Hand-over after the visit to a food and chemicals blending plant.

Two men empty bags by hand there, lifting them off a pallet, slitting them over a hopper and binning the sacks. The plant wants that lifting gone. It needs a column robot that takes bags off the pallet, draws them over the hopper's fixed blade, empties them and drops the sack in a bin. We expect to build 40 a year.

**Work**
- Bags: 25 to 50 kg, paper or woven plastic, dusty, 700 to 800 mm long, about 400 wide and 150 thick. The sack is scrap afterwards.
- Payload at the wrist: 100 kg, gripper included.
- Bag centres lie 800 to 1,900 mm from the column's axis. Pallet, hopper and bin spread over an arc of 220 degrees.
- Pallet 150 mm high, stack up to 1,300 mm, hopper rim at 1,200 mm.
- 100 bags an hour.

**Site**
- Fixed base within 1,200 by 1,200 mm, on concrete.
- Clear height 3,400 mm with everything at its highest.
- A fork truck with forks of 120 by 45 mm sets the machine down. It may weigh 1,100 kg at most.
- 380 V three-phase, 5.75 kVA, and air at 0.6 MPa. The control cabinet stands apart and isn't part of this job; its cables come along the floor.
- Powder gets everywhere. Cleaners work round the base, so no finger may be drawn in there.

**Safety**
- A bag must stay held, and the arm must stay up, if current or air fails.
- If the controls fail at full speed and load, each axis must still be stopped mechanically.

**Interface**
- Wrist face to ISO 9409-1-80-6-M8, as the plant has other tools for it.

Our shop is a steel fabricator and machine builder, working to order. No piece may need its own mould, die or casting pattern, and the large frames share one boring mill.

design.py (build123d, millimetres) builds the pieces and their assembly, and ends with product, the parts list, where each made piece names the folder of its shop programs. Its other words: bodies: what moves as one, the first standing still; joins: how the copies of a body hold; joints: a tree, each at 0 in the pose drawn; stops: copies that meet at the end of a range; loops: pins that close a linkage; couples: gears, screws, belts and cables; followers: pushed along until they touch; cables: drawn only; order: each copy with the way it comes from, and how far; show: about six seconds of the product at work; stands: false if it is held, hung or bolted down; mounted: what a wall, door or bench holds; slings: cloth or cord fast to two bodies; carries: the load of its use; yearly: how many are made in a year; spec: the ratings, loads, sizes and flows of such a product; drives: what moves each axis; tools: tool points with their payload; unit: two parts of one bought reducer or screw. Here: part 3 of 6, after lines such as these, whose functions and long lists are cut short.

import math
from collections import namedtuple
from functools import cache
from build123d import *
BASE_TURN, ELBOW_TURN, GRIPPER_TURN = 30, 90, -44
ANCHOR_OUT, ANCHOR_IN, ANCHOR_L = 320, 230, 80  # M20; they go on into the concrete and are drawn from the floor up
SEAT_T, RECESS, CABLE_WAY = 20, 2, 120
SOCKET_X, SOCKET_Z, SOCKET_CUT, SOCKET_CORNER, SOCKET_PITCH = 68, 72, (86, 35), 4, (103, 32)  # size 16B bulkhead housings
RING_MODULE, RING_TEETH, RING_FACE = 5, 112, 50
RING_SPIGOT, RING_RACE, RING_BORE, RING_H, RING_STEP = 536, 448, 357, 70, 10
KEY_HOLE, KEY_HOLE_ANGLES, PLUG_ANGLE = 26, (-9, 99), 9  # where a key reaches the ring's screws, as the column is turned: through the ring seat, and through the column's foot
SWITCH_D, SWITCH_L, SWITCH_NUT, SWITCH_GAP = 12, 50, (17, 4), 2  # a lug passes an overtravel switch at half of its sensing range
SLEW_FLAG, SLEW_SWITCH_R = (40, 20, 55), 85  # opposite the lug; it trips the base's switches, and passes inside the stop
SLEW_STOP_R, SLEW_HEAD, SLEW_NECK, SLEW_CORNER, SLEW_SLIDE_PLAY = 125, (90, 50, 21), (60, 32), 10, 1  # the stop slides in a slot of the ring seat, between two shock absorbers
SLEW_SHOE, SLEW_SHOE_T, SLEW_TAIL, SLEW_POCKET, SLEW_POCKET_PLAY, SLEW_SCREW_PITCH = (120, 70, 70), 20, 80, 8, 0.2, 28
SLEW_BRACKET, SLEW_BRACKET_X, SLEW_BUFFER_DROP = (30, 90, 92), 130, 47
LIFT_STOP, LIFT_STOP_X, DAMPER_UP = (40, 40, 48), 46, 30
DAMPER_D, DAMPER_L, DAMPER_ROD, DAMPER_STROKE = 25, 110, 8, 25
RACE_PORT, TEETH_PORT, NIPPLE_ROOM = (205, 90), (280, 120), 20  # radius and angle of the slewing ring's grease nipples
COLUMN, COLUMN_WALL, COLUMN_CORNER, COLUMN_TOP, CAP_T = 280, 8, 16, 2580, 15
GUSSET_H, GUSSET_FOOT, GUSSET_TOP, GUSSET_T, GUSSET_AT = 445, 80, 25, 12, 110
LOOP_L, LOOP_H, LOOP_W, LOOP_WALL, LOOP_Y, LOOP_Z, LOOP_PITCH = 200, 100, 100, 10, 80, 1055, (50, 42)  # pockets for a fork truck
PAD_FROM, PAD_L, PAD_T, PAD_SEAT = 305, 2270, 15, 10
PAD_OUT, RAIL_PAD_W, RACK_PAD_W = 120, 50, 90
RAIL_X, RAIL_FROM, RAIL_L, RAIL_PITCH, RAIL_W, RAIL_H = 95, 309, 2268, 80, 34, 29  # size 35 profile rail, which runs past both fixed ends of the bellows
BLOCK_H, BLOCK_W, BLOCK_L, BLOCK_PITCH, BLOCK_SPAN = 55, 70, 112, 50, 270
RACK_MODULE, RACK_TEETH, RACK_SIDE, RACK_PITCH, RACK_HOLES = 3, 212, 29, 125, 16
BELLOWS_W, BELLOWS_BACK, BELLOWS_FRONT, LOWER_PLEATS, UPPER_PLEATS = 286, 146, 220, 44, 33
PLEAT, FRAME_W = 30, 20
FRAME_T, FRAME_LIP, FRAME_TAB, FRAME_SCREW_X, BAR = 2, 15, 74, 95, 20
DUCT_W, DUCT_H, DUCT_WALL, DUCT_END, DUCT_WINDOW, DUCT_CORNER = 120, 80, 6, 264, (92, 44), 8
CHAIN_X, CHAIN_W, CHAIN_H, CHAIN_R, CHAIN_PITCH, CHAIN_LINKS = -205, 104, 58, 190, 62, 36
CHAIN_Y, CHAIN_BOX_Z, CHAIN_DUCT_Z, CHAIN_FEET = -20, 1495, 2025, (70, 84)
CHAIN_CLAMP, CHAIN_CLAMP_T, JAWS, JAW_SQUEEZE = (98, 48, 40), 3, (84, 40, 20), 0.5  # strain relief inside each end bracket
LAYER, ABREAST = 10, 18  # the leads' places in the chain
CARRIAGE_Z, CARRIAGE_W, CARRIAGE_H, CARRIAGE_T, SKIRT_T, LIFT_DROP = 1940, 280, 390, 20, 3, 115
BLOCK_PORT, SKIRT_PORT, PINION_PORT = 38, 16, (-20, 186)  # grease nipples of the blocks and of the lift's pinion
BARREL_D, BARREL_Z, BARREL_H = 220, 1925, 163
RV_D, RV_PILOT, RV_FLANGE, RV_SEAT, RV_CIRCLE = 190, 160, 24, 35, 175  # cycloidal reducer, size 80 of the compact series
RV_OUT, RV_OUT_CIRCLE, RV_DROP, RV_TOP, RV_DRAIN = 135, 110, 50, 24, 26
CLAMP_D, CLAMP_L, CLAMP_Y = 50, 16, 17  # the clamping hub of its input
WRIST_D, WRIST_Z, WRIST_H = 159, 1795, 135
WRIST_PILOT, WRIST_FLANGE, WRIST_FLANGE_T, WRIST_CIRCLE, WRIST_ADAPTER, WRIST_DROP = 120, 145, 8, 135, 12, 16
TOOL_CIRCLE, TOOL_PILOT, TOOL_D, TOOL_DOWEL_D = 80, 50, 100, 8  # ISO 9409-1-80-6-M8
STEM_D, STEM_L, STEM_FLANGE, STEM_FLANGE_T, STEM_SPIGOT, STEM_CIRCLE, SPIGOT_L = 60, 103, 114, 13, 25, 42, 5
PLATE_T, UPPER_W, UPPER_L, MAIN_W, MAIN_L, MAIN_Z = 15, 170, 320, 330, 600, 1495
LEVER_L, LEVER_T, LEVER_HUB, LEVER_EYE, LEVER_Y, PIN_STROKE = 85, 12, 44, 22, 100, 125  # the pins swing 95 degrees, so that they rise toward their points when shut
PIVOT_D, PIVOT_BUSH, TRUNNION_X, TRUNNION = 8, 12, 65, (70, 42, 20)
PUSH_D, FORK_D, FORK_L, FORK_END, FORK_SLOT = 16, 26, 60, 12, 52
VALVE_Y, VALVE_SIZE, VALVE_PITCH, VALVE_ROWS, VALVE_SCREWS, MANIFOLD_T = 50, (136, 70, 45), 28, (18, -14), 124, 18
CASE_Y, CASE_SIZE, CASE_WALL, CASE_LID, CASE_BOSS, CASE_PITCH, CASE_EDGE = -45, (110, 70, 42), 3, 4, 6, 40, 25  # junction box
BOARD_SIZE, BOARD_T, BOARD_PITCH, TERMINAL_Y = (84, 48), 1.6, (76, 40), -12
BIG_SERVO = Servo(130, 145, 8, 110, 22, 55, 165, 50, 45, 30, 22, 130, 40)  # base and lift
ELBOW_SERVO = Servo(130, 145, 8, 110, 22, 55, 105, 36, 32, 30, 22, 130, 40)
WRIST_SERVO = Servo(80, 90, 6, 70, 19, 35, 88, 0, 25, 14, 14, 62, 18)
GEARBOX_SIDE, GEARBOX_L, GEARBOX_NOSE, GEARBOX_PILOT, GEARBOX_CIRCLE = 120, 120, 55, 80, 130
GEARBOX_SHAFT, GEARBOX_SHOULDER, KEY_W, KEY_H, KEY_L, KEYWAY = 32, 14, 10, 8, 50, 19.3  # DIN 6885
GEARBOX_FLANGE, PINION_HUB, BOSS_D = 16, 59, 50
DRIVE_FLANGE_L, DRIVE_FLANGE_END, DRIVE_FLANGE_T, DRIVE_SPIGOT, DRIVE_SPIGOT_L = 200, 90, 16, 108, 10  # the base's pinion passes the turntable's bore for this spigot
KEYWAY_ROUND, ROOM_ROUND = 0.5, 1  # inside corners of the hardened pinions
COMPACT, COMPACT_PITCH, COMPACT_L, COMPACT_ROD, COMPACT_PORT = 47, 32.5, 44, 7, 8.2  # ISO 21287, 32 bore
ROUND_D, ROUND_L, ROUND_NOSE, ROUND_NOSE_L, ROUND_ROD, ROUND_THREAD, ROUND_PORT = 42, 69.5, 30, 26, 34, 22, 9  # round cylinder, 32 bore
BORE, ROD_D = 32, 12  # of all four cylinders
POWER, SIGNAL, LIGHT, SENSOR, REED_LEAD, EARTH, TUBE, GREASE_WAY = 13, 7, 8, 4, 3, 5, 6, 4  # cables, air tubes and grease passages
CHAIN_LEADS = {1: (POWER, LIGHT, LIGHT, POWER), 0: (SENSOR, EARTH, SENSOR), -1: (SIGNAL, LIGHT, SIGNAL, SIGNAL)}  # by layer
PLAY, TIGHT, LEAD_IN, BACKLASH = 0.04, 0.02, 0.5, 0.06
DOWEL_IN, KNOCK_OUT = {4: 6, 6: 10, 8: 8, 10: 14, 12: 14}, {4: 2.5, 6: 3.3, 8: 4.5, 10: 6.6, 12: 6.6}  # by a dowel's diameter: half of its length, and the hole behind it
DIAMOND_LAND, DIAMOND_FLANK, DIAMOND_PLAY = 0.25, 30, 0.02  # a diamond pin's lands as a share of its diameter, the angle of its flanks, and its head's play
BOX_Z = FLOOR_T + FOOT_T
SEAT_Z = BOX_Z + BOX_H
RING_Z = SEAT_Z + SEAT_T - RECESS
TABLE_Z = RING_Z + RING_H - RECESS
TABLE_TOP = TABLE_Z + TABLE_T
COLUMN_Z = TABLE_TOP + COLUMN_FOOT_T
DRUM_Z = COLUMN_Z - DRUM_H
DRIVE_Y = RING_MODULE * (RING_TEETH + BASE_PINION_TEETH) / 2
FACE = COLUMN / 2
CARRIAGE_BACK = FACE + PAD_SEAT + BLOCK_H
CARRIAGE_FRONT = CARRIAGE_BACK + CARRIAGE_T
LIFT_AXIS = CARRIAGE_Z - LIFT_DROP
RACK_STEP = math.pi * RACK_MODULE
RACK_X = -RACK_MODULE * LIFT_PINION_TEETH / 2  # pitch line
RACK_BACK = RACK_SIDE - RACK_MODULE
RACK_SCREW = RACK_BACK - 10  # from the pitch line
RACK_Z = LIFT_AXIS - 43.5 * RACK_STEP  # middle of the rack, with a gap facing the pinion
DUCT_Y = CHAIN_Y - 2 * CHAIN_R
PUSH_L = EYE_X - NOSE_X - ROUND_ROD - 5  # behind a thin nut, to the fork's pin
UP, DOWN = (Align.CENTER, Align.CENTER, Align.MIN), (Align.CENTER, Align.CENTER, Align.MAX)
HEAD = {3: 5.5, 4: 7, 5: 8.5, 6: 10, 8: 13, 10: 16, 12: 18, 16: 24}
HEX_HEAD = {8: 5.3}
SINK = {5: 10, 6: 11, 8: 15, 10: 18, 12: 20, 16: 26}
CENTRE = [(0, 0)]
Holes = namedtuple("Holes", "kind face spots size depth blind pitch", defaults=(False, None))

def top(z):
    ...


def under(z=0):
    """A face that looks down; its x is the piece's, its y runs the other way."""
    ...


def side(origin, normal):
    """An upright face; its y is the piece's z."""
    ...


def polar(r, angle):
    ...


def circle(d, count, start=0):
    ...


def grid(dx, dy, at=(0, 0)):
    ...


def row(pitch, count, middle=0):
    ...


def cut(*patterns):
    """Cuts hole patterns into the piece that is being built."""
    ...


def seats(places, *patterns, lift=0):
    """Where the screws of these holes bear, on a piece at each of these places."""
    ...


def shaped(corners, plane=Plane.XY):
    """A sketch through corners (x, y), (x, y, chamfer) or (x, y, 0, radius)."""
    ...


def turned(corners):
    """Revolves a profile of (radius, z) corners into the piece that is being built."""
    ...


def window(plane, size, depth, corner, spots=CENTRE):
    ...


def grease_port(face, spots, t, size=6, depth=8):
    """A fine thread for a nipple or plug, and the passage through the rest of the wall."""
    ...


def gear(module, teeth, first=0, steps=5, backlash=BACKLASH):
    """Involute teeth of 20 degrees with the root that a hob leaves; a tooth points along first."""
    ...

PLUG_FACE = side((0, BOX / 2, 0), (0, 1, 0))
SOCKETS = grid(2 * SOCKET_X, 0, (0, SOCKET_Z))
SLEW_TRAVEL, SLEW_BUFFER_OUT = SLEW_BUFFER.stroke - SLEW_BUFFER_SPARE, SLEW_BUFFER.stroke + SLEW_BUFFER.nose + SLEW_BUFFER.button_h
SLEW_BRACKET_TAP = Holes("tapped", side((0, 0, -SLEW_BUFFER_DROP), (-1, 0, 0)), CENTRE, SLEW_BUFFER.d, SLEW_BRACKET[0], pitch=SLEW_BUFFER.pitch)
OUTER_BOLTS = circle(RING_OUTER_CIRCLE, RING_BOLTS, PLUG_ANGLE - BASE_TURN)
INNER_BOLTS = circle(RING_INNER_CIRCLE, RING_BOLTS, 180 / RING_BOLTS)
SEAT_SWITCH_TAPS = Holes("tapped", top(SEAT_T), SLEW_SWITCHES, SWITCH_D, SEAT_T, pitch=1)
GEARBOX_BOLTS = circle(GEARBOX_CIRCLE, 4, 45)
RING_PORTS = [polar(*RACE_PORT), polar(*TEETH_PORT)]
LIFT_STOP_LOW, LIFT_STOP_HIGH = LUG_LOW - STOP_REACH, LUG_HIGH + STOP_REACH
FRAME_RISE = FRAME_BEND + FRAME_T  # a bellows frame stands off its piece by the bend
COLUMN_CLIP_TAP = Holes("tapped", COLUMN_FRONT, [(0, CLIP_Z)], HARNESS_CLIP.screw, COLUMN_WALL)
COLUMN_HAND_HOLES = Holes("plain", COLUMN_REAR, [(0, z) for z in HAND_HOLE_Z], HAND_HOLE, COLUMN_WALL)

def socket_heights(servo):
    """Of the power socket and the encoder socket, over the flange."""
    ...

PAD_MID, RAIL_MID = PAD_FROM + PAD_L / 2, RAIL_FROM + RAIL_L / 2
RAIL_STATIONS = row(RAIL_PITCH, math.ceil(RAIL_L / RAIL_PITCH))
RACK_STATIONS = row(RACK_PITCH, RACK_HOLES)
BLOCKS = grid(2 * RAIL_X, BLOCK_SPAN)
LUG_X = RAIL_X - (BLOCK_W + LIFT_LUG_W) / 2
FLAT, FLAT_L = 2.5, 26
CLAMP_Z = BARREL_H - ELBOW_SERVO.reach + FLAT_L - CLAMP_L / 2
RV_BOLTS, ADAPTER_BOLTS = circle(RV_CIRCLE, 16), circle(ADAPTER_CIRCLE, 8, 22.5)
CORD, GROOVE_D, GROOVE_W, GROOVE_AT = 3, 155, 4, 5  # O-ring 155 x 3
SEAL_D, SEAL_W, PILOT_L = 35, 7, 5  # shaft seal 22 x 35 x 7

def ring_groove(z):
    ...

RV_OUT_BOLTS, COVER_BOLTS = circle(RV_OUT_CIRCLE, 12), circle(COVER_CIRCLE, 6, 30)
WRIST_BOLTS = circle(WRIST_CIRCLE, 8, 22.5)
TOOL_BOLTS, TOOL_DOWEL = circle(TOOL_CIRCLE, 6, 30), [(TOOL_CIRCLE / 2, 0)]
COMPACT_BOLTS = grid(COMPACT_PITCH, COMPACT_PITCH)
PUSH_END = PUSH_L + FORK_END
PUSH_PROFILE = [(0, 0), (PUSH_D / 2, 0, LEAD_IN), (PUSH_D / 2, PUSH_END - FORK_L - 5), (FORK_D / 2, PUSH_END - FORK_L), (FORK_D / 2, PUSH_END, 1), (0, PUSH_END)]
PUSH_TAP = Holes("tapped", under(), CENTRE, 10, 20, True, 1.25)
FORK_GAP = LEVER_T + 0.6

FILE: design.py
PUSH_CROSS = Holes("reamed", side((0, FORK_D / 2, PUSH_L), (0, 1, 0)), CENTRE, PIVOT_D, FORK_D / 2)
PUSH_CROSS_TAP = Holes("tapped", side((0, -FORK_D / 2, PUSH_L), (0, -1, 0)), CENTRE, 6, (FORK_D - FORK_GAP) / 2)


def make_push_rod():
    with BuildPart() as rod:
        turned(PUSH_PROFILE)
        with Locations((0, 0, PUSH_END)):
            Box(FORK_D, FORK_GAP, FORK_SLOT, align=DOWN, mode=Mode.SUBTRACT)
        cut(PUSH_TAP, PUSH_CROSS, PUSH_CROSS_TAP)
    return rod.part


TRUNNION_TAP = Holes("tapped", top(TRUNNION[2]), CENTRE, ROUND_NOSE, TRUNNION[2], pitch=1.5)
TRUNNION_PINS = [Holes("tapped", side((hand * TRUNNION[0] / 2, 0, TRUNNION[2] / 2), (hand, 0, 0)), CENTRE, 6, 13, True) for hand in (1, -1)]


def make_trunnion():
    with BuildPart() as block:
        with BuildSketch():
            RectangleRounded(*TRUNNION[:2], 4)
        extrude(amount=TRUNNION[2])
        cut(TRUNNION_TAP, *TRUNNION_PINS)
    return block.part


BOARD_HOLES = Holes("plain", top(BOARD_T), grid(*BOARD_PITCH), 3.2, BOARD_T)


def make_gripper_board():  # terminals, lamps and freewheel diodes for valves and sensors
    with BuildPart() as board:
        Box(*BOARD_SIZE, BOARD_T, align=UP)
        cut(BOARD_HOLES)
    return board.part


# ================================================================ bought pieces
@cache
def make_screw(standard, d, length):
    """ISO 4017 hexagon, ISO 4762 cap, ISO 7380 button, ISO 4026 set or ISO 10642 countersunk screw."""
    shank = [(0, -length), (d / 2, -length, 0.5)]
    with BuildPart() as screw:
        if standard == "ISO4017":
            hexagon(HEAD[d], -length, HEX_HEAD[d])
            revolve(shaped(shank + [(d / 2, 0), (0.6 * HEAD[d], 0, 0.1 * HEAD[d]), (0.6 * HEAD[d], HEX_HEAD[d], 0.1 * HEAD[d]), (0, HEX_HEAD[d])], Plane.XZ), Axis.Z, mode=Mode.INTERSECT)
        elif standard == "ISO4762":
            turned(shank + [(d / 2, 0), (HEAD[d] / 2, 0), (HEAD[d] / 2, d, d / 10), (0, d)])
        elif standard == "ISO7380":
            turned(shank + [(d / 2, 0), (0.95 * d, 0), (0.95 * d, 0.08 * d), (0.75 * d, 0.36 * d), (0.4 * d, 0.55 * d), (0, 0.55 * d)])
        elif standard == "ISO4026":
            turned(shank + [(d / 2, 0), (0, 0)])
        else:
            turned(shank + [(d / 2, -0.62 * d), (1.12 * d, 0), (0, 0)])
        if standard != "ISO4017":
            crown = {"ISO4762": d, "ISO7380": 0.55 * d}.get(standard, 0)
            with BuildSketch(top(crown)):
                RegularPolygon(d * {"ISO4762": 0.4, "ISO4026": 0.25}.get(standard, 0.3), 6, major_radius=False)
            extrude(amount=-d * (0.55 if standard == "ISO4762" else 0.4), mode=Mode.SUBTRACT)
    return screw.part


def hexagon(flats, z0, z1):
    with BuildSketch(top(z0)) as outline:
        RegularPolygon(flats / 2, 6, major_radius=False)
    extrude(outline.sketch, z1 - z0)


def disc(d, z0, z1, mode=Mode.ADD):
    with Locations((0, 0, z0)):
        Cylinder(d / 2, z1 - z0, align=UP, mode=mode)


def square(size, corner, z0, z1):
    extrude(shaped([(x * size / 2, y * size / 2, corner) for x, y in ((-1, -1), (1, -1), (1, 1), (-1, 1))], top(z0)), z1 - z0)


def make_nut(d, flats, height):
    with BuildPart() as nut:
        hexagon(flats, 0, height)
        revolve(shaped([(d / 2, 0), (flats * 0.6, 0, flats * 0.1), (flats * 0.6, height, flats * 0.1), (d / 2, height)], Plane.XZ), Axis.Z, mode=Mode.INTERSECT)
    return nut.part


def make_ring(bore, d, width):
    """A washer, a plain bush or a ring of a bearing."""
    with BuildPart() as ring:
        disc(d, 0, width)
        disc(bore, 0, width, Mode.SUBTRACT)
    return ring.part

def make_rod(d, length, lead):
    """A dowel or a threaded rod."""
    with BuildPart() as rod:
        turned([(0, 0), (d / 2, 0, lead), (d / 2, length, lead), (0, length)])
    return rod.part


def make_anchor():
    with BuildPart() as rod:
        turned([(0, -ANCHOR_L), (10, -ANCHOR_L, 0.6), (10, 0, 0.6), (0, 0)])
    return rod.part


def make_flanged_bush(bore, d, length, flange, t):
    with BuildPart() as bush:
        turned([(bore / 2, t - length), (d / 2, t - length, 0.4), (d / 2, 0), (flange / 2, 0), (flange / 2, t), (bore / 2, t, 0.4)])
    return bush.part


def make_o_ring():
    with BuildPart() as ring:
        Torus((GROOVE_D + CORD) / 2, CORD / 2)
    return ring.part


def make_shaft_seal():
    r = ELBOW_SERVO.shaft / 2
    with BuildPart() as seal:
        turned([(r + 1, 0), (r, 1.5), (r + 1, 3), (r + 1, SEAL_W), (SEAL_D / 2, SEAL_W, 0.5), (SEAL_D / 2, 0), (SEAL_D / 2 - 1.5, 0), (SEAL_D / 2 - 1.5, SEAL_W - 2), (r + 3, SEAL_W - 2), (r + 3, 0)])
    return seal.part


def make_buffer(b):  # a shock absorber's body, whose front end lies on z = 0
    with BuildPart() as body:
        disc(b.d - 2 * b.pitch, -b.length, 0)
        disc(b.d, -b.nose - b.thread, -b.nose)
        with Locations(top(-b.length)), Locations(*grid(0, b.flats + b.d)):
            Box(b.d, b.d, b.flats_l, align=UP, mode=Mode.SUBTRACT)
        disc(b.rod + 0.2, -b.stroke - 2 * b.rod - 2, 0, Mode.SUBTRACT)
    return body.part


def make_buffer_rod(b):
    neck, face = b.stroke + b.nose, b.stroke + b.nose + b.button_h
    with BuildPart() as rod:
        turned([(0, -2 * b.rod), (b.rod / 2, -2 * b.rod), (b.rod / 2, neck), (b.button / 2, neck), (b.button / 2, face, 0.3 * b.button_h), (0, face)])
    return rod.part


def make_damper(screwed_in, round_nut=None):  # its rod moves only beyond the joint's range, and is drawn in one with body and lock nut
    back, nose = -screwed_in, DAMPER_L - screwed_in
    with BuildPart() as damper:
        turned([(0, back), (DAMPER_D / 2, back, 1), (DAMPER_D / 2, nose, 1), (DAMPER_ROD / 2, nose), (DAMPER_ROD / 2, nose + DAMPER_STROKE, LEAD_IN), (0, nose + DAMPER_STROKE)])
        disc(round_nut, 0, 8) if round_nut else hexagon(30, 0, 8)
    return damper.part


PLUG_L, PLUG_SUNK = 8, 2.5
GREASE_NIPPLE_D = 6  # thread, major diameter
GREASE_NIPPLE_DEEP = 5.5  # length of the thread
GREASE_NIPPLE_AF = 7  # hexagon, across flats
GREASE_NIPPLE_BODY = 3  # height of the hexagon
GREASE_NIPPLE_ANGLE = 0  # the head's lean from the thread's axis
GREASE_NIPPLE_Z = 3  # height at which the head's axis leaves the thread's
GREASE_NIPPLE_OUT = 0  # along the head's axis to its foot
GREASE_NIPPLE_HEAD = 6.5  # diameter of the head's bead, which the coupler grips


def make_grease_nipple_nipple():
    lean = math.radians(GREASE_NIPPLE_ANGLE)
    along = (math.sin(lean), 0, math.cos(lean))
    with BuildPart() as nipple:
        Cylinder(GREASE_NIPPLE_D / 2, GREASE_NIPPLE_DEEP, align=(Align.CENTER, Align.CENTER, Align.MAX))
        chamfer(nipple.edges().group_by(Axis.Z)[0], 0.6)
        with BuildSketch():
            RegularPolygon(GREASE_NIPPLE_AF / 2, 6, major_radius=False, rotation=30)  # a flat faces +x
        extrude(amount=GREASE_NIPPLE_BODY)
        with BuildSketch(Plane(origin=(0, 0, GREASE_NIPPLE_Z), x_dir=(along[2], 0, -along[0]), z_dir=(0, -1, 0))):  # half the head
            f = GREASE_NIPPLE_OUT
            Polygon((0, 0), (3, 0), (3, f), (2.45, f + 1.4), (2.45, f + 2.8), (GREASE_NIPPLE_HEAD / 2, f + 3.8), (GREASE_NIPPLE_HEAD / 2, f + 4.9), (1.6, f + 7.5), (0, f + 7.5), align=None)
        revolve(axis=Axis((0, 0, GREASE_NIPPLE_Z), along))
        with Locations(Plane(origin=(0, 0, GREASE_NIPPLE_Z), x_dir=(along[2], 0, -along[0]), z_dir=along).offset(GREASE_NIPPLE_OUT + 7.5)):
            Cylinder(1, 1, mode=Mode.SUBTRACT)
            with Locations((0, 0, -0.9)):
                Sphere(0.9)  # the ball that closes it
        with Locations((0, 0, -GREASE_NIPPLE_DEEP)):
            Cylinder(1.25, GREASE_NIPPLE_DEEP + GREASE_NIPPLE_Z, align=(Align.CENTER, Align.CENTER, Align.MIN), mode=Mode.SUBTRACT)
    return nipple.part


def make_vent():
    with BuildPart() as vent:
        turned([(0, -GREASE_NIPPLE_DEEP), (3, -GREASE_NIPPLE_DEEP, 0.6), (3, 3), (3.5, 3), (3.5, 7, 0, 1), (0, 7)])
        hexagon(8, 0, 3)
    return vent.part


def make_grease_plug():  # its thread's taper isn't drawn
    with BuildPart() as plug:
        turned([(0, -PLUG_L), (5, -PLUG_L, 0.6), (5, 0, 0.6), (0, 0)])
        with BuildSketch():
            RegularPolygon(2.5, 6, major_radius=False)
        extrude(amount=-4, mode=Mode.SUBTRACT)
    return plug.part


def make_key_hole_plug():
    r = (KEY_HOLE + 1) / 2  # squeezed in its hole
    with BuildPart() as plug:
        turned([(0, 0), (r - 1.5, 0), (r - 1.5, -10), (r, -10, LEAD_IN), (r, 0), (r + 2, 0), (r + 2, 1.5, 0, 1), (0, 1.5)])
    return plug.part


def clip_axis(c):
    return c.d / 2 + c.band


def clip_hole(c):
    return Holes("clear", top(c.band), CENTRE, c.screw, c.band)


def make_clip(c):  # band and lining are drawn in one
    with BuildPart() as clip:
        with BuildSketch(Plane.XZ):
            with Locations((-c.leg, 0)):
                Rectangle(c.end, c.band, align=Align.MIN)
            with Locations((-c.leg, clip_axis(c))):
                Circle(clip_axis(c))
                Circle(c.d / 2, mode=Mode.SUBTRACT)
        extrude(amount=c.width / 2, both=True)
        cut(clip_hole(c))
    return clip.part


def make_dowel(d):
    return make_rod(d, 2 * DOWEL_IN[d], d / 10)


def make_diamond_pin(d):  # its head bears only on two lands along x, so that it clocks a piece about the round dowel and takes up the scatter in their distance
    length, shank, head, lead = DOWEL_IN[d], (d + TIGHT) / 2, (d - DIAMOND_PLAY) / 2, d / 10  # p6 in H7 keeps its lands where they were set
    slope = math.tan(math.radians(DIAMOND_FLANK))
    waist = DIAMOND_LAND * d / 2 + slope * math.sqrt(head ** 2 - (DIAMOND_LAND * d / 2) ** 2)
    with BuildPart() as pin:
        turned([(0, 0), (shank, 0, lead), (shank, length), (head, length), (head, 2 * length, lead), (0, 2 * length)])
        with BuildSketch(top(length)):
            Circle(2 * d)
            add(shaped([(waist / slope, 0), (0, waist), (-waist / slope, 0), (0, -waist)]), mode=Mode.SUBTRACT)
        extrude(amount=length, mode=Mode.SUBTRACT)
    return pin.part


LEVER_PIN_L, SHOULDER_THREAD, TRUNNION_SHOULDER, FORK_SHOULDER = 40, 11, 16, 20


def make_spring_pin():
    with BuildPart() as pin:
        turned([(2.5, 0), (PIVOT_D / 2, 0, 0.8), (PIVOT_D / 2, LEVER_PIN_L, 0.8), (2.5, LEVER_PIN_L)])
        Box(PIVOT_D, 0.6, LEVER_PIN_L, align=(Align.MIN, Align.CENTER, Align.MIN), mode=Mode.SUBTRACT)
    return pin.part


def make_shoulder_screw(length):
    """ISO 7379; its shoulder seats on z = 0."""
    r = (PIVOT_D - PLAY) / 2
    with BuildPart() as screw:
        turned([(0, -SHOULDER_THREAD), (3, -SHOULDER_THREAD, 0.5), (3, 0), (r, 0), (r, length), (6.5, length), (6.5, length + 5.5, 0.5), (0, length + 5.5)])
        with BuildSketch(top(length + 5.5)):
            RegularPolygon(2, 6, major_radius=False)
        extrude(amount=-3.3, mode=Mode.SUBTRACT)
    return screw.part


LUG_T, LUG_TUBE, LUG_END, LOCK_T = 1.7, 5.5, 18, 0.7


def make_earth_lug():
    with BuildPart() as lug:
        with BuildSketch():
            with Locations((4.5, 0)):
                SlotOverall(19, 10)
            Circle(3.2, mode=Mode.SUBTRACT)
        extrude(amount=LUG_T)
        with Locations(Plane.YZ * Pos(0, LUG_TUBE / 2 + 0.1)):
            disc(LUG_TUBE, 10, LUG_END)
            disc(3.8, 11, LUG_END, Mode.SUBTRACT)
    return lug.part


GLANDS = {16: (19, 18, LIGHT + 0.4), 20: (24, 22, POWER + 0.4), 32: (40, 25, 26)}  # thread: flats, height, bore
GLAND_THREAD = 7


def make_gland(d):
    flats, height, bore = GLANDS[d]
    with BuildPart() as gland:
        turned([(bore / 2, -GLAND_THREAD), (d / 2, -GLAND_THREAD, 0.5), (d / 2, 0), (flats / 2 - 0.5, 0), (flats / 2 - 0.5, height, 0, 2), (bore / 2, height)])
        hexagon(flats, 0, 0.25 * height)
        hexagon(flats, 0.4 * height, 0.75 * height)
        disc(bore, 0, height, Mode.SUBTRACT)
    return gland.part


ELBOW_AXIS_H, ELBOW_REACH = 14, 21


def make_air_elbow():
    with BuildPart() as elbow:
        disc(9.73, -6, 0)
        hexagon(13, 0, 5)
        disc(12, 5, ELBOW_AXIS_H + 6)
        with Locations(Plane.YZ * Pos(0, ELBOW_AXIS_H)):
            disc(11.6, 0, ELBOW_REACH)
            disc(TUBE + 0.2, 4, ELBOW_REACH, Mode.SUBTRACT)
            disc(4, -2, 4, Mode.SUBTRACT)
        disc(4.2, -6, ELBOW_AXIS_H, Mode.SUBTRACT)
    return elbow.part


SOCKET_HOLES = Holes("clear", top(5), grid(*SOCKET_PITCH), 4, 5)
SOCKET_BACK = 20


def make_base_socket():
    with BuildPart() as socket:
        for size, z, height in (((113, 43), 0, 5), ((92, 43), 5, 24), ((80, 30), -SOCKET_BACK, SOCKET_BACK)):
            with BuildSketch(top(z)):
                RectangleRounded(*size, 4)
            extrude(amount=height)
        window(top(29), (80, 32), 14, 3)
        with Locations((0, 14, 15)):
            Box(8, 4, 14, align=UP)  # key
        cut(SOCKET_HOLES)
    return socket.part


OUTER_H = RING_H - RING_STEP
OUTER_RING_HOLES = Holes("sunk", top(OUTER_H), OUTER_BOLTS, 16, OUTER_H)
INNER_RING_HOLES = Holes("sunk", under(RING_STEP), INNER_BOLTS, 16, RING_H - RING_STEP)
RACE_PASSAGES = (Holes("plain", top(RING_H), RING_PORTS[:1], GREASE_WAY, (RING_H + GREASE_WAY) / 2),
                 Holes("plain", side((*RING_PORTS[0], RING_H / 2), polar(-1, RACE_PORT[1])), CENTRE, GREASE_WAY - 1, 35))


def race(r):
    return [(r, RING_H / 2 - 12), (r + 12, RING_H / 2), (r, RING_H / 2 + 12)]


def make_outer_ring():
    r = RING_RACE / 2 + 0.1
    with BuildPart() as ring:
        turned([(r, 0), (RING_SPIGOT / 2, 0), (RING_SPIGOT / 2, OUTER_H), (r, OUTER_H), *race(r)[::-1]])
        cut(OUTER_RING_HOLES)
        teeth = gear(RING_MODULE, RING_TEETH, 90 - BASE_TURN + 180 / RING_TEETH, 3, 0)
        extrude(top(OUTER_H - RING_FACE) * Face(teeth.outer_wire(), [Wire.make_circle(RING_SPIGOT / 2)]), RING_FACE, dir=(0, 0, 1))
    return ring.part


def make_inner_ring():
    r = RING_RACE / 2
    with BuildPart() as ring:
        turned([(RING_BORE / 2, RING_STEP, 1), (r, RING_STEP), *race(r), (r, RING_H, 0.5), (RING_BORE / 2, RING_H, 1)])
        cut(INNER_RING_HOLES, *RACE_PASSAGES)
    return ring.part


def servo_holes(s):
    return Holes("clear", top(s.side // 10), circle(s.circle, 4, 45), s.screw, s.side // 10)


def servo_frame(s, z0, z1):
    """The ribbed section, with its corners cut back for the screws."""
    body, back = s.side - 6, s.circle / 2 / math.sqrt(2) - s.screw - 1
    with BuildSketch(top(z0)) as section:
        Rectangle(body, body)
        with Locations(*grid(2 * back + 40, 2 * back + 40)):
            RectangleRounded(40, 40, s.screw, mode=Mode.SUBTRACT)
        with Locations(*grid(body, s.side * 0.4)):
            Circle(2.5, mode=Mode.SUBTRACT)
    extrude(section.sketch, z1 - z0)


def socket_faces(s):
    """Where the power plug and the encoder plug sit."""
    power, encoder = socket_heights(s)
    return (side((-s.offset, s.side / 2 - 3, power), (0, 1, 0)), s.plug), (side((s.offset, s.side * 0.35, encoder), (0, 1, 0)), s.plug * 0.8)


def plug_socket(face, d):
    with Locations(face):
        disc(0.7 * d, 0, 0.4 * d)
        Box(0.15 * d, 0.8 * d, 0.4 * d, align=UP)  # key


def rotor_span(s):
    return 0.55 * s.side, 0.25 * s.stator, 0.85 * s.stator


def make_stator(s):
    d, low, high = rotor_span(s)
    with BuildPart() as stator:
        square(s.side, s.side / 16, 0, s.side // 10)
        servo_frame(s, s.side // 10, s.stator)
        disc(s.pilot - PLAY, -PILOT_L * s.side / 130, 0)
        disc(d + 1, low - 0.2, high + 0.2, Mode.SUBTRACT)
        disc(s.shaft + 0.1, -PILOT_L, s.stator, Mode.SUBTRACT)
        plug_socket(*socket_faces(s)[0])
        cut(servo_holes(s))
    return stator.part


def make_rotor(s):
    d, low, high = rotor_span(s)
    with BuildPart() as rotor:
        turned([(0, -s.reach), (s.shaft / 2, -s.reach, 1), (s.shaft / 2, low), (d / 2, low), (d / 2, high), (s.shaft / 2, high), (s.shaft / 2, s.stator + s.brake + 12), (0, s.stator + s.brake + 12)])
        with Locations((s.shaft / 2 - FLAT, 0, -s.reach)):
            Box(s.shaft, s.shaft, FLAT_L, align=(Align.MIN, Align.CENTER, Align.MIN), mode=Mode.SUBTRACT)
    return rotor.part


def make_brake(s):
    with BuildPart() as brake:
        servo_frame(s, s.stator, s.stator + s.brake)
        disc(s.shaft + 0.1, s.stator, s.stator + s.brake, Mode.SUBTRACT)
    return brake.part


def make_encoder(s):
    foot = s.stator + s.brake
    with BuildPart() as encoder:
        square(s.side * 0.7, s.side / 14, foot, foot + s.encoder)
        chamfer(encoder.faces().sort_by(Axis.Z)[-1].edges(), 2)
        disc(s.side * 0.4, foot + s.encoder, foot + s.encoder + 2)  # round cap
        disc(s.shaft + 0.4, foot, foot + 13, Mode.SUBTRACT)
        plug_socket(*socket_faces(s)[1])
    return encoder.part


def plug_knee(s, which, turn):
    """An angled plug's outlet, whose z is turned about the socket from the flange's side."""
    return Pos(0, 0, s.out - socket_faces(s)[which][0].origin.Y) * Rot(0, 0, turn) * Rot(90, 0, 0)


def make_plug(s, which, turn):
    d, knee = socket_faces(s)[which][1], plug_knee(s, which, turn)
    with BuildPart() as plug:
        disc(d + 4, 0, 0.6 * d)
        disc(d, 0, knee.position.Z + d / 2)
        with Locations(knee):
            disc(0.8 * d, 0, s.drop)
        disc(0.7 * d, 0, 0.4 * d, Mode.SUBTRACT)
        Box(0.15 * d, 0.8 * d, 0.4 * d, align=UP, mode=Mode.SUBTRACT)
    return plug.part


def shaft_socket(s, face, length):
    """Takes the end of a motor's shaft, with its flat; the motor's flange is at z = face."""
    with BuildSketch(top(face - s.reach)) as opening:
        Circle(s.shaft / 2)
        with Locations((s.shaft / 2 - FLAT, 0)):
            Rectangle(s.shaft, s.shaft, align=(Align.MIN, Align.CENTER), mode=Mode.SUBTRACT)
    extrude(opening.sketch, length, mode=Mode.SUBTRACT)


def motor_taps(s, z):
    return Holes("tapped", top(z), circle(s.circle, 4, 45), s.screw, 2 * s.screw)


GEARBOX_TAPS = Holes("tapped", under(DRIVE_FLANGE_T), GEARBOX_BOLTS, 8, GEARBOX_FLANGE)
GEARBOX_END = GEARBOX_SHOULDER + PINION_HUB - 1
GEARBOX_END_TAP = Holes("tapped", under(-GEARBOX_END), CENTRE, 12, 28)
KEY_Z = -GEARBOX_SHOULDER - PINION_HUB / 2
KEY_FLOOR = KEYWAY - KEY_H - 0.3


def make_gearbox_nose():
    pilot = (GEARBOX_PILOT - PLAY) / 2
    with BuildPart() as nose:
        square(GEARBOX_SIDE, 8, DRIVE_FLANGE_T, DRIVE_FLANGE_T + GEARBOX_FLANGE)
        turned([(0, -DRIVE_SPIGOT_L), (pilot, -DRIVE_SPIGOT_L, 1), (pilot, DRIVE_FLANGE_T), (57, DRIVE_FLANGE_T), (57, GEARBOX_NOSE, 3), (0, GEARBOX_NOSE)])
        disc(40.1, -DRIVE_SPIGOT_L, GEARBOX_NOSE, Mode.SUBTRACT)
        disc(72, 29.8, GEARBOX_NOSE, Mode.SUBTRACT)
        cut(GEARBOX_TAPS)
    return nose.part


def make_gearbox_case():
    with BuildPart() as case:
        disc(102, GEARBOX_NOSE, GEARBOX_L - 20)
        square(BIG_SERVO.side - 4, 8, GEARBOX_L - 20, GEARBOX_L)
        disc(BIG_SERVO.pilot, GEARBOX_L - PILOT_L - 1, GEARBOX_L, Mode.SUBTRACT)
        disc(44.1, GEARBOX_NOSE, GEARBOX_L, Mode.SUBTRACT)
        cut(motor_taps(BIG_SERVO, GEARBOX_L))
    return case.part


def key_shape(mode):
    with BuildSketch(Plane((KEY_FLOOR, 0, KEY_Z), (0, 0, 1), (1, 0, 0))) as outline:
        SlotOverall(KEY_L, KEY_W)
    extrude(outline.sketch, KEY_H, mode=mode)


def make_gearbox_output():
    with BuildPart() as shaft:
        turned([(0, -GEARBOX_END), (GEARBOX_SHAFT / 2 - 0.01, -GEARBOX_END, 1), (GEARBOX_SHAFT / 2 - 0.01, -GEARBOX_SHOULDER), (20, -GEARBOX_SHOULDER), (20, 30), (35, 30), (35, GEARBOX_NOSE - 0.2), (0, GEARBOX_NOSE - 0.2)])
        key_shape(Mode.SUBTRACT)
        cut(GEARBOX_END_TAP)
    return shaft.part


def make_key():
    with BuildPart() as key:
        key_shape(Mode.ADD)
        chamfer(key.edges().group_by(Axis.X)[-1], KEYWAY_ROUND)
    return key.part


def make_gearbox_input():
    with BuildPart() as hub:
        disc(44, GEARBOX_NOSE + 0.2, GEARBOX_L - BIG_SERVO.reach + FLAT_L)
        shaft_socket(BIG_SERVO, GEARBOX_L, FLAT_L)
    return hub.part


RV_HOLES = Holes("clear", under(-RV_FLANGE), RV_BOLTS, 8, RV_FLANGE)
RV_TAPS = Holes("tapped", under(-RV_DROP), RV_OUT_BOLTS, 10, 20)
RV_DRAIN_TAP, RV_DRAIN_PASSAGE = grease_port(under(-RV_DROP), [(RV_DRAIN, 0)], RV_DROP + RV_TOP, 10, 11)
RV_GROOVE = 7


def rv_race(r):
    return [(r, -34), (r + 5, -29), (r + 5, 0), (r, 5)]


def make_elbow_reducer_case():
    r, pilot = RV_OUT / 2 + 0.05, (RV_PILOT - PLAY) / 2
    with BuildPart() as case:
        turned([(pilot, 6 - RV_DROP, 1), (pilot, -RV_FLANGE), (RV_D / 2, -RV_FLANGE), (RV_D / 2, 0), (pilot, 0), (pilot, RV_TOP, 1), (r, RV_TOP), *rv_race(r)[::-1], (r, 6 - RV_DROP)])
        ring_groove(RV_GROOVE)
        cut(RV_HOLES)
    return case.part


def make_elbow_reducer_output():
    r = (RV_OUT - PLAY) / 2
    with BuildPart() as carrier:
        turned([(0, -RV_DROP), (r, -RV_DROP, 0.5), *rv_race(r), (r, RV_TOP), (10.05, RV_TOP), (10.05, 8 - RV_DROP), (0, 8 - RV_DROP)])
        cut(RV_TAPS, RV_DRAIN_TAP, RV_DRAIN_PASSAGE)
    return carrier.part


def make_elbow_reducer_input():
    face, clamp = BARREL_H - RV_SEAT, CLAMP_Z - RV_SEAT
    with BuildPart() as shaft:
        disc(20, 8.2 - RV_DROP, face - ELBOW_SERVO.reach - 8)
        disc(36, face - ELBOW_SERVO.reach - 8, face - ELBOW_SERVO.reach + FLAT_L)
        disc(CLAMP_D, clamp - CLAMP_L / 2, clamp + CLAMP_L / 2)
        with Locations((0, 0, clamp)):
            Box(1.5, CLAMP_D, CLAMP_L, align=(Align.CENTER, Align.MIN, Align.CENTER), mode=Mode.SUBTRACT)
        with Locations(side((0, CLAMP_Y, clamp), (1, 0, 0))):  # the screw across its slit
            disc(6, -1, 1)
            disc(SINK[6], 14, CLAMP_D, Mode.SUBTRACT)
            disc(5, 10, 14, Mode.SUBTRACT)
        shaft_socket(ELBOW_SERVO, face, FLAT_L)
    return shaft.part


WRIST_FACE = WRIST_H - WRIST_FLANGE_T + WRIST_ADAPTER  # the motor's seat, over the gearbox's flange
WRIST_OUT = -WRIST_FLANGE_T - WRIST_DROP
WRIST_HOLES = Holes("clear", under(-WRIST_FLANGE_T), WRIST_BOLTS, 5, WRIST_FLANGE_T)
TOOL_TAPS = Holes("tapped", under(WRIST_OUT), TOOL_BOLTS, 8, 16)
TOOL_DOWEL_HOLE = Holes("plain", under(WRIST_OUT), TOOL_DOWEL, TOOL_DOWEL_D, DOWEL_IN[TOOL_DOWEL_D])


def make_wrist_gearbox_case():
    body, r = (WRIST_PILOT - PLAY) / 2, TOOL_D / 2 + 0.05
    with BuildPart() as case:
        square(WRIST_SERVO.side, 5, WRIST_FACE - WRIST_ADAPTER, WRIST_FACE)
        turned([(r, WRIST_OUT + 6), (55, WRIST_OUT + 6, 0.5), (55, -WRIST_FLANGE_T), (WRIST_FLANGE / 2, -WRIST_FLANGE_T), (WRIST_FLANGE / 2, 0), (body, 0), (body, WRIST_FACE - WRIST_ADAPTER, 1),
                (18.05, WRIST_FACE - WRIST_ADAPTER), (18.05, 60.2), (r + 4, 60.2), (r + 4, 4.9), (r, 4.9)])
        disc(WRIST_SERVO.pilot, WRIST_FACE - 4, WRIST_FACE, Mode.SUBTRACT)
        disc(36.1, 61, WRIST_FACE, Mode.SUBTRACT)
        cut(WRIST_HOLES, motor_taps(WRIST_SERVO, WRIST_FACE))
    return case.part


def make_wrist_gearbox_output():
    r = TOOL_D / 2
    with BuildPart() as flange:
        turned([(0, WRIST_OUT + SPIGOT_L + 1), (TOOL_PILOT / 2, WRIST_OUT + SPIGOT_L + 1), (TOOL_PILOT / 2, WRIST_OUT, LEAD_IN), (r, WRIST_OUT, 0.5), (r, 5), (r + 4, 5), (r + 4, 60), (0, 60)])
        cut(TOOL_TAPS, TOOL_DOWEL_HOLE)
    return flange.part


def make_wrist_gearbox_input():
    with BuildPart() as hub:
        disc(36, 60.4, WRIST_FACE - WRIST_SERVO.reach + FLAT_L)
        shaft_socket(WRIST_SERVO, WRIST_FACE, FLAT_L)
    return hub.part


RAIL_SINK = 12
RAIL_HOLES = Holes("clear", top(RAIL_H - RAIL_SINK), [(x, 0) for x in RAIL_STATIONS], 8, RAIL_H - RAIL_SINK)
RACK_HOLES_CLEAR = Holes("clear", top(RACK_SIDE - RAIL_SINK), [(x, RACK_SCREW) for x in RACK_STATIONS], 8, RACK_SIDE - RAIL_SINK)
BLOCK_TAPS = Holes("tapped", top(BLOCK_H), grid(BLOCK_PITCH, BLOCK_PITCH), 8, 12)
BLOCK_PORT_TAP = Holes("tapped", side((0, BLOCK_W / 2, BLOCK_PORT), (0, 1, 0)), CENTRE, 6, 8)


def rail_section(play):
    w, waist = RAIL_W / 2 + play, 12.5 + play
    half = [(w, -play), (w, 13), (waist, 17), (waist, 20), (w, 23), (w, RAIL_H + play, 1.5)]
    return shaped(half + [(-c[0], *c[1:]) for c in half[::-1]], Plane.YZ)


def make_rail():
    with BuildPart() as rail:
        extrude(rail_section(0), RAIL_L / 2, both=True)
        cut(RAIL_HOLES, Holes("plain", top(RAIL_H), RAIL_HOLES.spots, 14, RAIL_SINK))
    return rail.part


def make_block():
    with BuildPart() as block:
        with Locations((0, 0, 7.5)):
            Box(80, BLOCK_W, BLOCK_H - 7.5, align=UP)
            Box(BLOCK_L, BLOCK_W - 2, BLOCK_H - 10, align=UP)  # end caps with wipers
        extrude(rail_section(0.1), BLOCK_L / 2, both=True, mode=Mode.SUBTRACT)
        cut(BLOCK_TAPS, BLOCK_PORT_TAP)
    return block.part


def make_rack():
    slope, end = math.tan(math.radians(20)), RACK_TEETH * RACK_STEP / 2
    tip, root = RACK_STEP / 4 - RACK_MODULE * slope, RACK_STEP / 4 + 1.25 * RACK_MODULE * slope
    teeth = [(k * RACK_STEP - end + x, y) for k in range(RACK_TEETH) for x, y in
             ((tip, -RACK_MODULE), (root, 1.25 * RACK_MODULE), (RACK_STEP - root, 1.25 * RACK_MODULE), (RACK_STEP - tip, -RACK_MODULE))]
    with BuildPart() as rack:
        extrude(shaped([(-end, -RACK_MODULE), *teeth, (end, -RACK_MODULE), (end, RACK_BACK), (-end, RACK_BACK)]), RACK_SIDE)
        cut(RACK_HOLES_CLEAR, Holes("plain", top(RACK_SIDE), RACK_HOLES_CLEAR.spots, 14, RAIL_SINK))
    return rack.part


def make_overtravel_switch():  # its face is on z = 0, and is set by its thread and lock nut
    with BuildPart() as switch:
        turned([(0, -SWITCH_L), (SWITCH_D / 2, -SWITCH_L, LEAD_IN), (SWITCH_D / 2, 0, LEAD_IN), (0, 0)])
    return switch.part


BAG_SWITCH_OUT, BAG_SWITCH_IN = 8, 50


def make_bag_switch():
    with BuildPart() as switch:
        turned([(0, -BAG_SWITCH_IN), (9, -BAG_SWITCH_IN, 1), (9, BAG_SWITCH_OUT, 1), (0, BAG_SWITCH_OUT)])
        hexagon(24, 0, 4)
    return switch.part


LOWER_BELLOWS_Z, UPPER_BELLOWS_Z = COLUMN_Z + BAR + FRAME_RISE, CARRIAGE_Z + CARRIAGE_H / 2 + FRAME_RISE
LOWER_BELLOWS_L, UPPER_BELLOWS_L = CARRIAGE_Z - CARRIAGE_H / 2 - FRAME_RISE - LOWER_BELLOWS_Z, COLUMN_TOP - FRAME_RISE - UPPER_BELLOWS_Z


def make_bellows(length, folds):  # the stiffener in each fold, which rides on the rails, isn't drawn
    x, y, wall = BELLOWS_W / 2, BELLOWS_FRONT, 2.5
    pleats = [(x - (PLEAT - wall) * (k % 2), length * k / 2 / folds) for k in range(2 * folds + 1)]
    with BuildPart() as bellows:
        with BuildLine() as path:
            Polyline((x, -BELLOWS_BACK), (x, -y), (-x, -y), (-x, -BELLOWS_BACK))
        section = shaped(pleats + [(a - wall, z) for a, z in pleats[::-1]], Plane.XZ.offset(BELLOWS_BACK))
        sweep(section, path.line, transition=Transition.RIGHT, clean=False)
        with Locations((0, -FACE, 0)):
            Box(2 * PAD_OUT + 4, 2 * PAD_T + 4, length, align=UP, mode=Mode.SUBTRACT)  # notched for the pads
    return bellows.part


CHAIN_FROM, CHAIN_TO, CHAIN_SKIN, CHAIN_FOOT_T = CHAIN_BOX_Z + DUCT_H / 2 + CHAIN_CLAMP_T, CHAIN_DUCT_Z + DUCT_H / 2 + CHAIN_CLAMP_T, 1.4, 3
CHAIN_FOOT = (CHAIN_W, CHAIN_FEET[1] + 18)
ARCH_Z = (CHAIN_LINKS * CHAIN_PITCH - math.pi * CHAIN_R + CHAIN_FROM + CHAIN_TO) / 2
CHAIN_HOLES = [Holes("clear", top(z + CHAIN_FOOT_T), grid(*CHAIN_FEET, (0, y)), 6, CHAIN_FOOT_T) for y, z in ((CHAIN_Y, CHAIN_FROM), (DUCT_Y, CHAIN_TO))]


def along_chain(s):
    """The (y, z) of the chain's middle line, so far from its fixed end."""
    rise = ARCH_Z - CHAIN_FROM
    angle = min(max(s - rise, 0) / CHAIN_R, math.pi)
    return Vector(0, CHAIN_Y - CHAIN_R + CHAIN_R * math.cos(angle), CHAIN_FROM + min(s, rise) + CHAIN_R * math.sin(angle) - max(s - rise - math.pi * CHAIN_R, 0))


def make_cable_chain():  # its links are drawn thin-walled and in one
    pivots = [along_chain(k * CHAIN_PITCH) for k in range(CHAIN_LINKS + 1)]
    eyes = [(p.Y, p.Z) for p in pivots[1:-1]]
    links = [Location(((a.Y + b.Y) / 2, (a.Z + b.Z) / 2), math.degrees(math.atan2(b.Z - a.Z, b.Y - a.Y))) for a, b in zip(pivots, pivots[1:])]
    with BuildSketch() as cheek:
        with Locations(*links):
            Rectangle(CHAIN_PITCH - 10, CHAIN_H)
        with Locations(*eyes):
            Circle(CHAIN_H / 2 - 6)
            Circle(6.5, mode=Mode.SUBTRACT)
    with BuildSketch() as bars:
        with Locations(*links), GridLocations(0, CHAIN_H - CHAIN_SKIN, 1, 2):
            Rectangle(CHAIN_PITCH - 22, CHAIN_SKIN)
    with BuildPart() as chain:
        for foot in (pivots[0], pivots[-1]):
            with Locations(foot):
                Box(*CHAIN_FOOT, CHAIN_FOOT_T, align=UP)
                Box(CHAIN_W, CHAIN_H, 8, align=UP)
                Box(CHAIN_W - 2 * CHAIN_SKIN, CHAIN_H - 2 * CHAIN_SKIN, 8, align=UP, mode=Mode.SUBTRACT)
        cut(*CHAIN_HOLES)
        extrude([Plane.YZ.offset(x) * cheek.face() for x in (-CHAIN_W / 2, CHAIN_W / 2 - CHAIN_SKIN)], CHAIN_SKIN, dir=(1, 0, 0), clean=False)
        extrude(Plane.YZ.offset(CHAIN_SKIN - CHAIN_W / 2) * bars.sketch, CHAIN_W - 2 * CHAIN_SKIN, dir=(1, 0, 0), clean=False)
    return chain.part


JAWS_Z = CHAIN_CLAMP[2] - JAWS[2]


def make_chain_clamp():  # two screws draw its halves together on the jaws; halves and screws are drawn in one
    with BuildPart() as clamp:
        Box(*CHAIN_FOOT, CHAIN_CLAMP_T, align=UP)
        Box(*CHAIN_CLAMP, align=UP)
        Box(*JAWS[:2], CHAIN_CLAMP[2], align=UP, mode=Mode.SUBTRACT)
        cut(Holes("clear", top(CHAIN_CLAMP_T), grid(*CHAIN_FEET), 6, CHAIN_CLAMP_T))
    return clamp.part


def make_clamp_jaws():  # a rubber pad lies on each side of each layer of leads; the four are drawn in one
    with BuildPart() as jaws:
        Box(*JAWS, align=UP)
        for layer, leads in CHAIN_LEADS.items():
            cut(*[Holes("plain", top(JAWS[2]), [(x, LAYER * layer)], d - JAW_SQUEEZE, JAWS[2]) for x, d in zip(row(ABREAST, len(leads)), leads)])
    return jaws.part


def make_duct_plug():
    inner = (DUCT_W - 2 * DUCT_WALL, DUCT_H - 2 * DUCT_WALL)
    with BuildPart() as plug:
        with BuildSketch():
            RectangleRounded(DUCT_W, DUCT_H, 2 * DUCT_WALL)
        extrude(amount=-3)
        with BuildSketch():
            RectangleRounded(*inner, DUCT_WALL)
            Rectangle(inner[0] - 5, inner[1] - 5, mode=Mode.SUBTRACT)
        extrude(amount=12)
    return plug.part


def compact_taps(stroke):
    return [Holes("tapped", face, COMPACT_BOLTS, 6, 12) for face in (under(), top(COMPACT_L + stroke))]


def compact_ports(stroke):
    return Holes("tapped", side((0, -COMPACT / 2, 0), (0, -1, 0)), [(0, COMPACT_PORT), (0, COMPACT_L + stroke - COMPACT_PORT)], 9.73, 7, pitch=0.907)


def compact_rod_tap(stroke):
    return Holes("tapped", top(COMPACT_L + stroke + COMPACT_ROD), CENTRE, 8, 14)


SLOT = (5, 4)  # for reed switches


def make_compact_body(stroke):
    length = COMPACT_L + stroke
    with BuildPart() as body:
        with BuildSketch():
            RectangleRounded(COMPACT, COMPACT, 4.7)
            with Locations(*grid(COMPACT - SLOT[1], 0)):
                Rectangle(*SLOT[::-1], mode=Mode.SUBTRACT)
        extrude(amount=length)
        disc(BORE, 17, length - 17, Mode.SUBTRACT)
        disc(ROD_D + 0.1, 17, length, Mode.SUBTRACT)
        cut(*compact_taps(stroke), compact_ports(stroke))
    return body.part


def make_compact_rod(stroke):
    with BuildPart() as rod:
        disc(BORE - 0.1, 17, COMPACT_L - 17)
        disc(ROD_D, 17, COMPACT_L + stroke + COMPACT_ROD)
        cut(compact_rod_tap(stroke))
    return rod.part


ROUND_BACK, ROUND_CAP = ROUND_L + PIN_STROKE, 19
ROUND_PORTS = Holes("tapped", side((0, ROUND_D / 2, 0), (0, 1, 0)), [(0, -ROUND_PORT), (0, ROUND_PORT - ROUND_BACK)], 9.73, 7, pitch=0.907)
BARREL_SKIN = 33.6

def make_round_body():
    cap, tube, nose, gland, tail = ROUND_D / 2, BARREL_SKIN / 2, ROUND_NOSE / 2, ROD_D / 2 + 0.05, -ROUND_BACK - ROUND_NOSE_L
    with BuildPart() as body:
        turned([(0, tail), (nose, tail, 1), (nose, -ROUND_BACK), (cap, -ROUND_BACK, 0.5), (cap, ROUND_CAP - ROUND_BACK), (tube, ROUND_CAP - ROUND_BACK), (tube, -ROUND_CAP), (cap, -ROUND_CAP), (cap, 0, 0.5),
                (nose, 0), (nose, ROUND_NOSE_L, 1), (gland, ROUND_NOSE_L), (gland, -ROUND_CAP), (BORE / 2, -ROUND_CAP), (BORE / 2, ROUND_CAP - ROUND_BACK), (0, ROUND_CAP - ROUND_BACK)])
        cut(ROUND_PORTS)
    return body.part


def make_round_rod():
    with BuildPart() as rod:
        disc(BORE - 0.1, ROUND_CAP - ROUND_BACK, -ROUND_CAP - PIN_STROKE)
        disc(ROD_D, -ROUND_CAP - PIN_STROKE, ROUND_ROD)
        turned([(0, ROUND_ROD), (5, ROUND_ROD), (5, ROUND_ROD + ROUND_THREAD, 0.7), (0, ROUND_ROD + ROUND_THREAD)])
    return rod.part


REED_L = 24


def make_slot_switch():
    with BuildPart() as switch:
        Box(SLOT[1] + 2, SLOT[0], REED_L, align=(Align.MIN, Align.CENTER, Align.MIN))
    return switch.part


REED_W, REED_H, BAND_T = 10, 8, 0.5


def make_band_switch():
    with BuildPart() as switch:
        with Locations((0, BARREL_SKIN / 2 - 1, 0)):
            Box(REED_W, REED_H + 1, REED_L, align=(Align.CENTER, Align.MIN, Align.CENTER))
        disc(BARREL_SKIN, -REED_L, REED_L, Mode.SUBTRACT)
    return switch.part


def make_switch_band():
    r, corner = BARREL_SKIN / 2, Vector(REED_W / 2, BARREL_SKIN / 2 + REED_H)
    x, y = polar(r, math.degrees(math.atan2(corner.Y, corner.X) - math.acos(r / corner.length)))
    with BuildSketch() as held:
        with BuildLine():
            Polyline((x, y), corner, (-corner.X, corner.Y), (-x, y))
            ThreePointArc((-x, y), (0, -r), (x, y))
        make_face()
    with BuildPart() as band:
        extrude(offset(held.sketch, BAND_T, mode=Mode.PRIVATE), 4, both=True)
        extrude(held.sketch, 4, both=True, mode=Mode.SUBTRACT)
    return band.part


VALVE_EDGE = (VALVE_SIZE[1] - PLATE_T) / 2  # its screws, over its middle
VALVE_HOLES = Holes("clear", top(MANIFOLD_T), grid(VALVE_SCREWS, 0, (0, VALVE_EDGE)), 5, MANIFOLD_T)
VALVE_OUTLETS, VALVE_NIPPLE = [(x, y) for x in row(VALVE_PITCH, 4) for y in VALVE_ROWS], 10
VALVE_BLEED = Plane((VALVE_SIZE[0] / 2, 15, MANIFOLD_T / 2), z_dir=(1, 0, 0))
VALVE_INLET, VALVE_LEAD = (Plane((-VALVE_SIZE[0] / 2, y, MANIFOLD_T / 2), z_dir=(-1, 0, 0)) for y in (15, -15))


def make_valve_block():
    with BuildPart() as block:
        Box(*VALVE_SIZE[:2], MANIFOLD_T, align=UP)
        with Locations(*[(x, 0) for x in row(VALVE_PITCH, 4)]):
            Box(VALVE_PITCH - 3, VALVE_SIZE[1] - 4, VALVE_SIZE[2], align=UP)
        with Locations(top(VALVE_SIZE[2])), Locations(*VALVE_OUTLETS):
            disc(13, 0, VALVE_NIPPLE)
            disc(TUBE + 0.2, 0, VALVE_NIPPLE, Mode.SUBTRACT)
        with Locations(VALVE_INLET, VALVE_LEAD):
            disc(15, 0, VALVE_NIPPLE)
            disc(LIGHT + 0.2, 0, VALVE_NIPPLE, Mode.SUBTRACT)
        with Locations(VALVE_BLEED):  # the knob that lets the trapped air off
            disc(14, 0, VALVE_NIPPLE)
        cut(VALVE_HOLES)
    return block.part


LID_BOLTS = grid(CASE_SIZE[0] - 12, CASE_SIZE[1] - 12)
CASE_HOLES = Holes("clear", top(CASE_WALL), grid(CASE_PITCH, 0, (0, CASE_EDGE)), 5, CASE_WALL)
CASE_BOARD_TAPS = Holes("tapped", top(CASE_WALL + CASE_BOSS), BOARD_HOLES.spots, 3, CASE_BOSS)
CASE_LID_TAPS = Holes("tapped", top(CASE_SIZE[2]), LID_BOLTS, 4, 10)
TERMINAL_X = row(28, 3)  # sensors and valves come in from below, the robot's cable at the end
CASE_ENTRIES = [((TERMINAL_X[0], -CASE_SIZE[1] / 2), (0, -1, 0), 20), ((-CASE_SIZE[0] / 2, 8), (-1, 0, 0), 16), ((TERMINAL_X[2], -CASE_SIZE[1] / 2), (0, -1, 0), 16)]
CASE_GLAND_TAPS = [Holes("tapped", side((*at, 22), normal), CENTRE, d, CASE_WALL, pitch=1.5) for at, normal, d in CASE_ENTRIES]
LID_HOLES = Holes("clear", top(CASE_LID), LID_BOLTS, 4, CASE_LID)


def make_junction_box():
    with BuildPart() as case:
        with BuildSketch():
            RectangleRounded(*CASE_SIZE[:2], 5)
        extrude(amount=CASE_SIZE[2])
        window(top(CASE_SIZE[2]), [v - 2 * CASE_WALL for v in CASE_SIZE[:2]], CASE_SIZE[2] - CASE_WALL, 2)
        for spots, d, height in ((LID_BOLTS, 10, CASE_SIZE[2]), (BOARD_HOLES.spots, 7, CASE_WALL + CASE_BOSS)):
            with Locations(*spots):
                disc(d, 0, height)
        cut(CASE_HOLES, CASE_BOARD_TAPS, CASE_LID_TAPS, *CASE_GLAND_TAPS)
    return case.part


def make_junction_lid():
    with BuildPart() as lid:
        with BuildSketch():
            RectangleRounded(*CASE_SIZE[:2], 5)
        extrude(amount=CASE_LID)
        cut(LID_HOLES)
    return lid.part


# ================================================================ where everything stands
def frame(origin, x, z):
    return Plane(origin, x, z).location


def front(x, out, z):
    """On a face that looks forward: x to the right, y up."""
    return side((x, -out, z), (0, -1, 0)).location


def standing(x, y, z, way, t, up=1):
    """A post of the gripper, with its foot at z and its top face toward way."""
    way = Vector(way)
    return GRIPPER * frame(Vector(x, y, z) - way * t / 2, Vector(0, 0, up).cross(way), way)


def sign(v):
    return 1 if v > 0 else -1


def behind(places, *patterns):
    """Seats at the far ends of through holes."""
    return [s * FLIP for h in patterns for s in seats(places, h, lift=-h.depth)]


def clocked(places, *turns):
    return [place * Rot(0, 0, turn) for place, turn in zip(places, turns)]


FLIP, HALF_TURN = Rot(180, 0, 0), Rot(0, 0, 180)
BASE = Rot(0, 0, BASE_TURN)
WALL, SEAT, RING = (BASE * Pos(0, 0, z) for z in (BOX_Z, SEAT_Z, RING_Z))
BASE_SOCKETS = [WALL * PLUG_FACE.location * Pos(*at) for at in SOCKETS]
SLEW_STOP, BASE_SWITCHES = SEAT * Pos(0, -SLEW_STOP_R, SEAT_T), seats(SEAT, SEAT_SWITCH_TAPS, lift=TABLE_Z - SLEW_FLAG[2] - SWITCH_GAP - SEAT_Z - SEAT_T)
SLEW_STOP_SHOE = SLEW_STOP * Pos(0, 0, -SEAT_T - SLEW_SLIDE_PLAY)
SLEW_BRACKETS = [SLEW_STOP * turn * Pos(SLEW_BRACKET_X, 0, -SEAT_T) for turn in (Location(), HALF_TURN)]
SLEW_BUFFER_PROUD = SLEW_BRACKET_X - SLEW_TAIL / 2 - SLEW_BUFFER_OUT  # each is screwed in until its button touches the shoe
SLEW_BUFFERS = dict(zip(("right buffer", "left buffer"), seats(SLEW_BRACKETS, SLEW_BRACKET_TAP, lift=SLEW_BUFFER_PROUD)))
TABLE, COLUMN_FOOT, TUBE_FOOT, GUARDS = Pos(0, 0, TABLE_Z), Pos(0, 0, TABLE_TOP), Pos(0, 0, COLUMN_Z), Pos(0, 0, DRUM_Z)
INNER_RING = Pos(0, 0, RING_Z)
BASE_DRIVE = Pos(0, DRIVE_Y, TABLE_TOP) * Rot(0, 0, 90)
LIFT_DRIVE = frame((0, -CARRIAGE_FRONT, LIFT_AXIS), (0, 0, -1), (0, -1, 0))
BASE_SHAFT, LIFT_SHAFT = BASE_DRIVE, LIFT_DRIVE * Rot(0, 0, -90)
DRIVES = {"column": BASE_DRIVE, "carriage": LIFT_DRIVE}
END_WASHERS = [shaft * Pos(0, 0, -GEARBOX_SHOULDER - PINION_HUB) * FLIP for shaft in (BASE_SHAFT, LIFT_SHAFT)]
BASE_MOTOR, LIFT_MOTOR = (drive * Pos(0, 0, GEARBOX_L) for drive in (BASE_DRIVE, LIFT_DRIVE))
GUSSETS = [Rot(0, 0, turn) * front(FACE, -hand * GUSSET_AT - GUSSET_T / 2, COLUMN_Z) for turn, hand in ((0, -1), (180, 1), (0, 1), (180, -1), (90, 1), (90, -1))]
RAILS = [frame((x, -FACE - PAD_SEAT, RAIL_MID), (0, 0, 1), (0, -1, 0)) for x in (-RAIL_X, RAIL_X)]
RACK = frame((RACK_X, -FACE - PAD_SEAT, RACK_Z), (0, 0, 1), (0, -1, 0))
BLOCK_PLACES = [frame((x, -FACE - PAD_SEAT, CARRIAGE_Z + z), (0, 0, -sign(x)), (0, -1, 0)) for x, z in BLOCKS]  # their nipples look outward
CLIP = behind(TUBE_FOOT, COLUMN_CLIP_TAP)[0] * HALF_TURN
LOOPS = [front(x, -y - LOOP_W / 2, LOOP_Z) * Rot(0, 0, 180 * (x < 0)) for x, y in grid(COLUMN + LOOP_L, 2 * LOOP_Y)]
COLUMN_COVERS = seats(TUBE_FOOT, COLUMN_HAND_HOLES)
LIFT_STOPS = [front(LIFT_STOP_X, FACE, LIFT_STOP_LOW), front(LIFT_STOP_X, FACE, LIFT_STOP_HIGH) * HALF_TURN]
CARRIAGE, ROOT = front(0, CARRIAGE_BACK, CARRIAGE_Z), front(0, CARRIAGE_FRONT, CARRIAGE_Z)
LIFT_LUG = CARRIAGE * Pos(LUG_X, 0) * Rot(0, 180, 0)
SKIRTS = [frame((hand * CARRIAGE_W / 2, -(CARRIAGE_FRONT + BELLOWS_BACK) / 2, CARRIAGE_Z), (0, -1, 0), (hand, 0, 0)) for hand in (1, -1)]
FRAMES = [Pos(0, 0, z) * Rot(0, turn, 0) for z, turn in ((COLUMN_Z + BAR, 0), (COLUMN_TOP, 180), (CARRIAGE_Z - CARRIAGE_H / 2, 180), (CARRIAGE_Z + CARRIAGE_H / 2, 0))]
CHAIN_BOX, CHAIN_DUCT = (frame((-DUCT_END, y, z), (0, 1, 0), (1, 0, 0)) for y, z in ((CHAIN_Y, CHAIN_BOX_Z), (DUCT_Y, CHAIN_DUCT_Z)))
CHAIN = Pos(CHAIN_X, 0, 0)
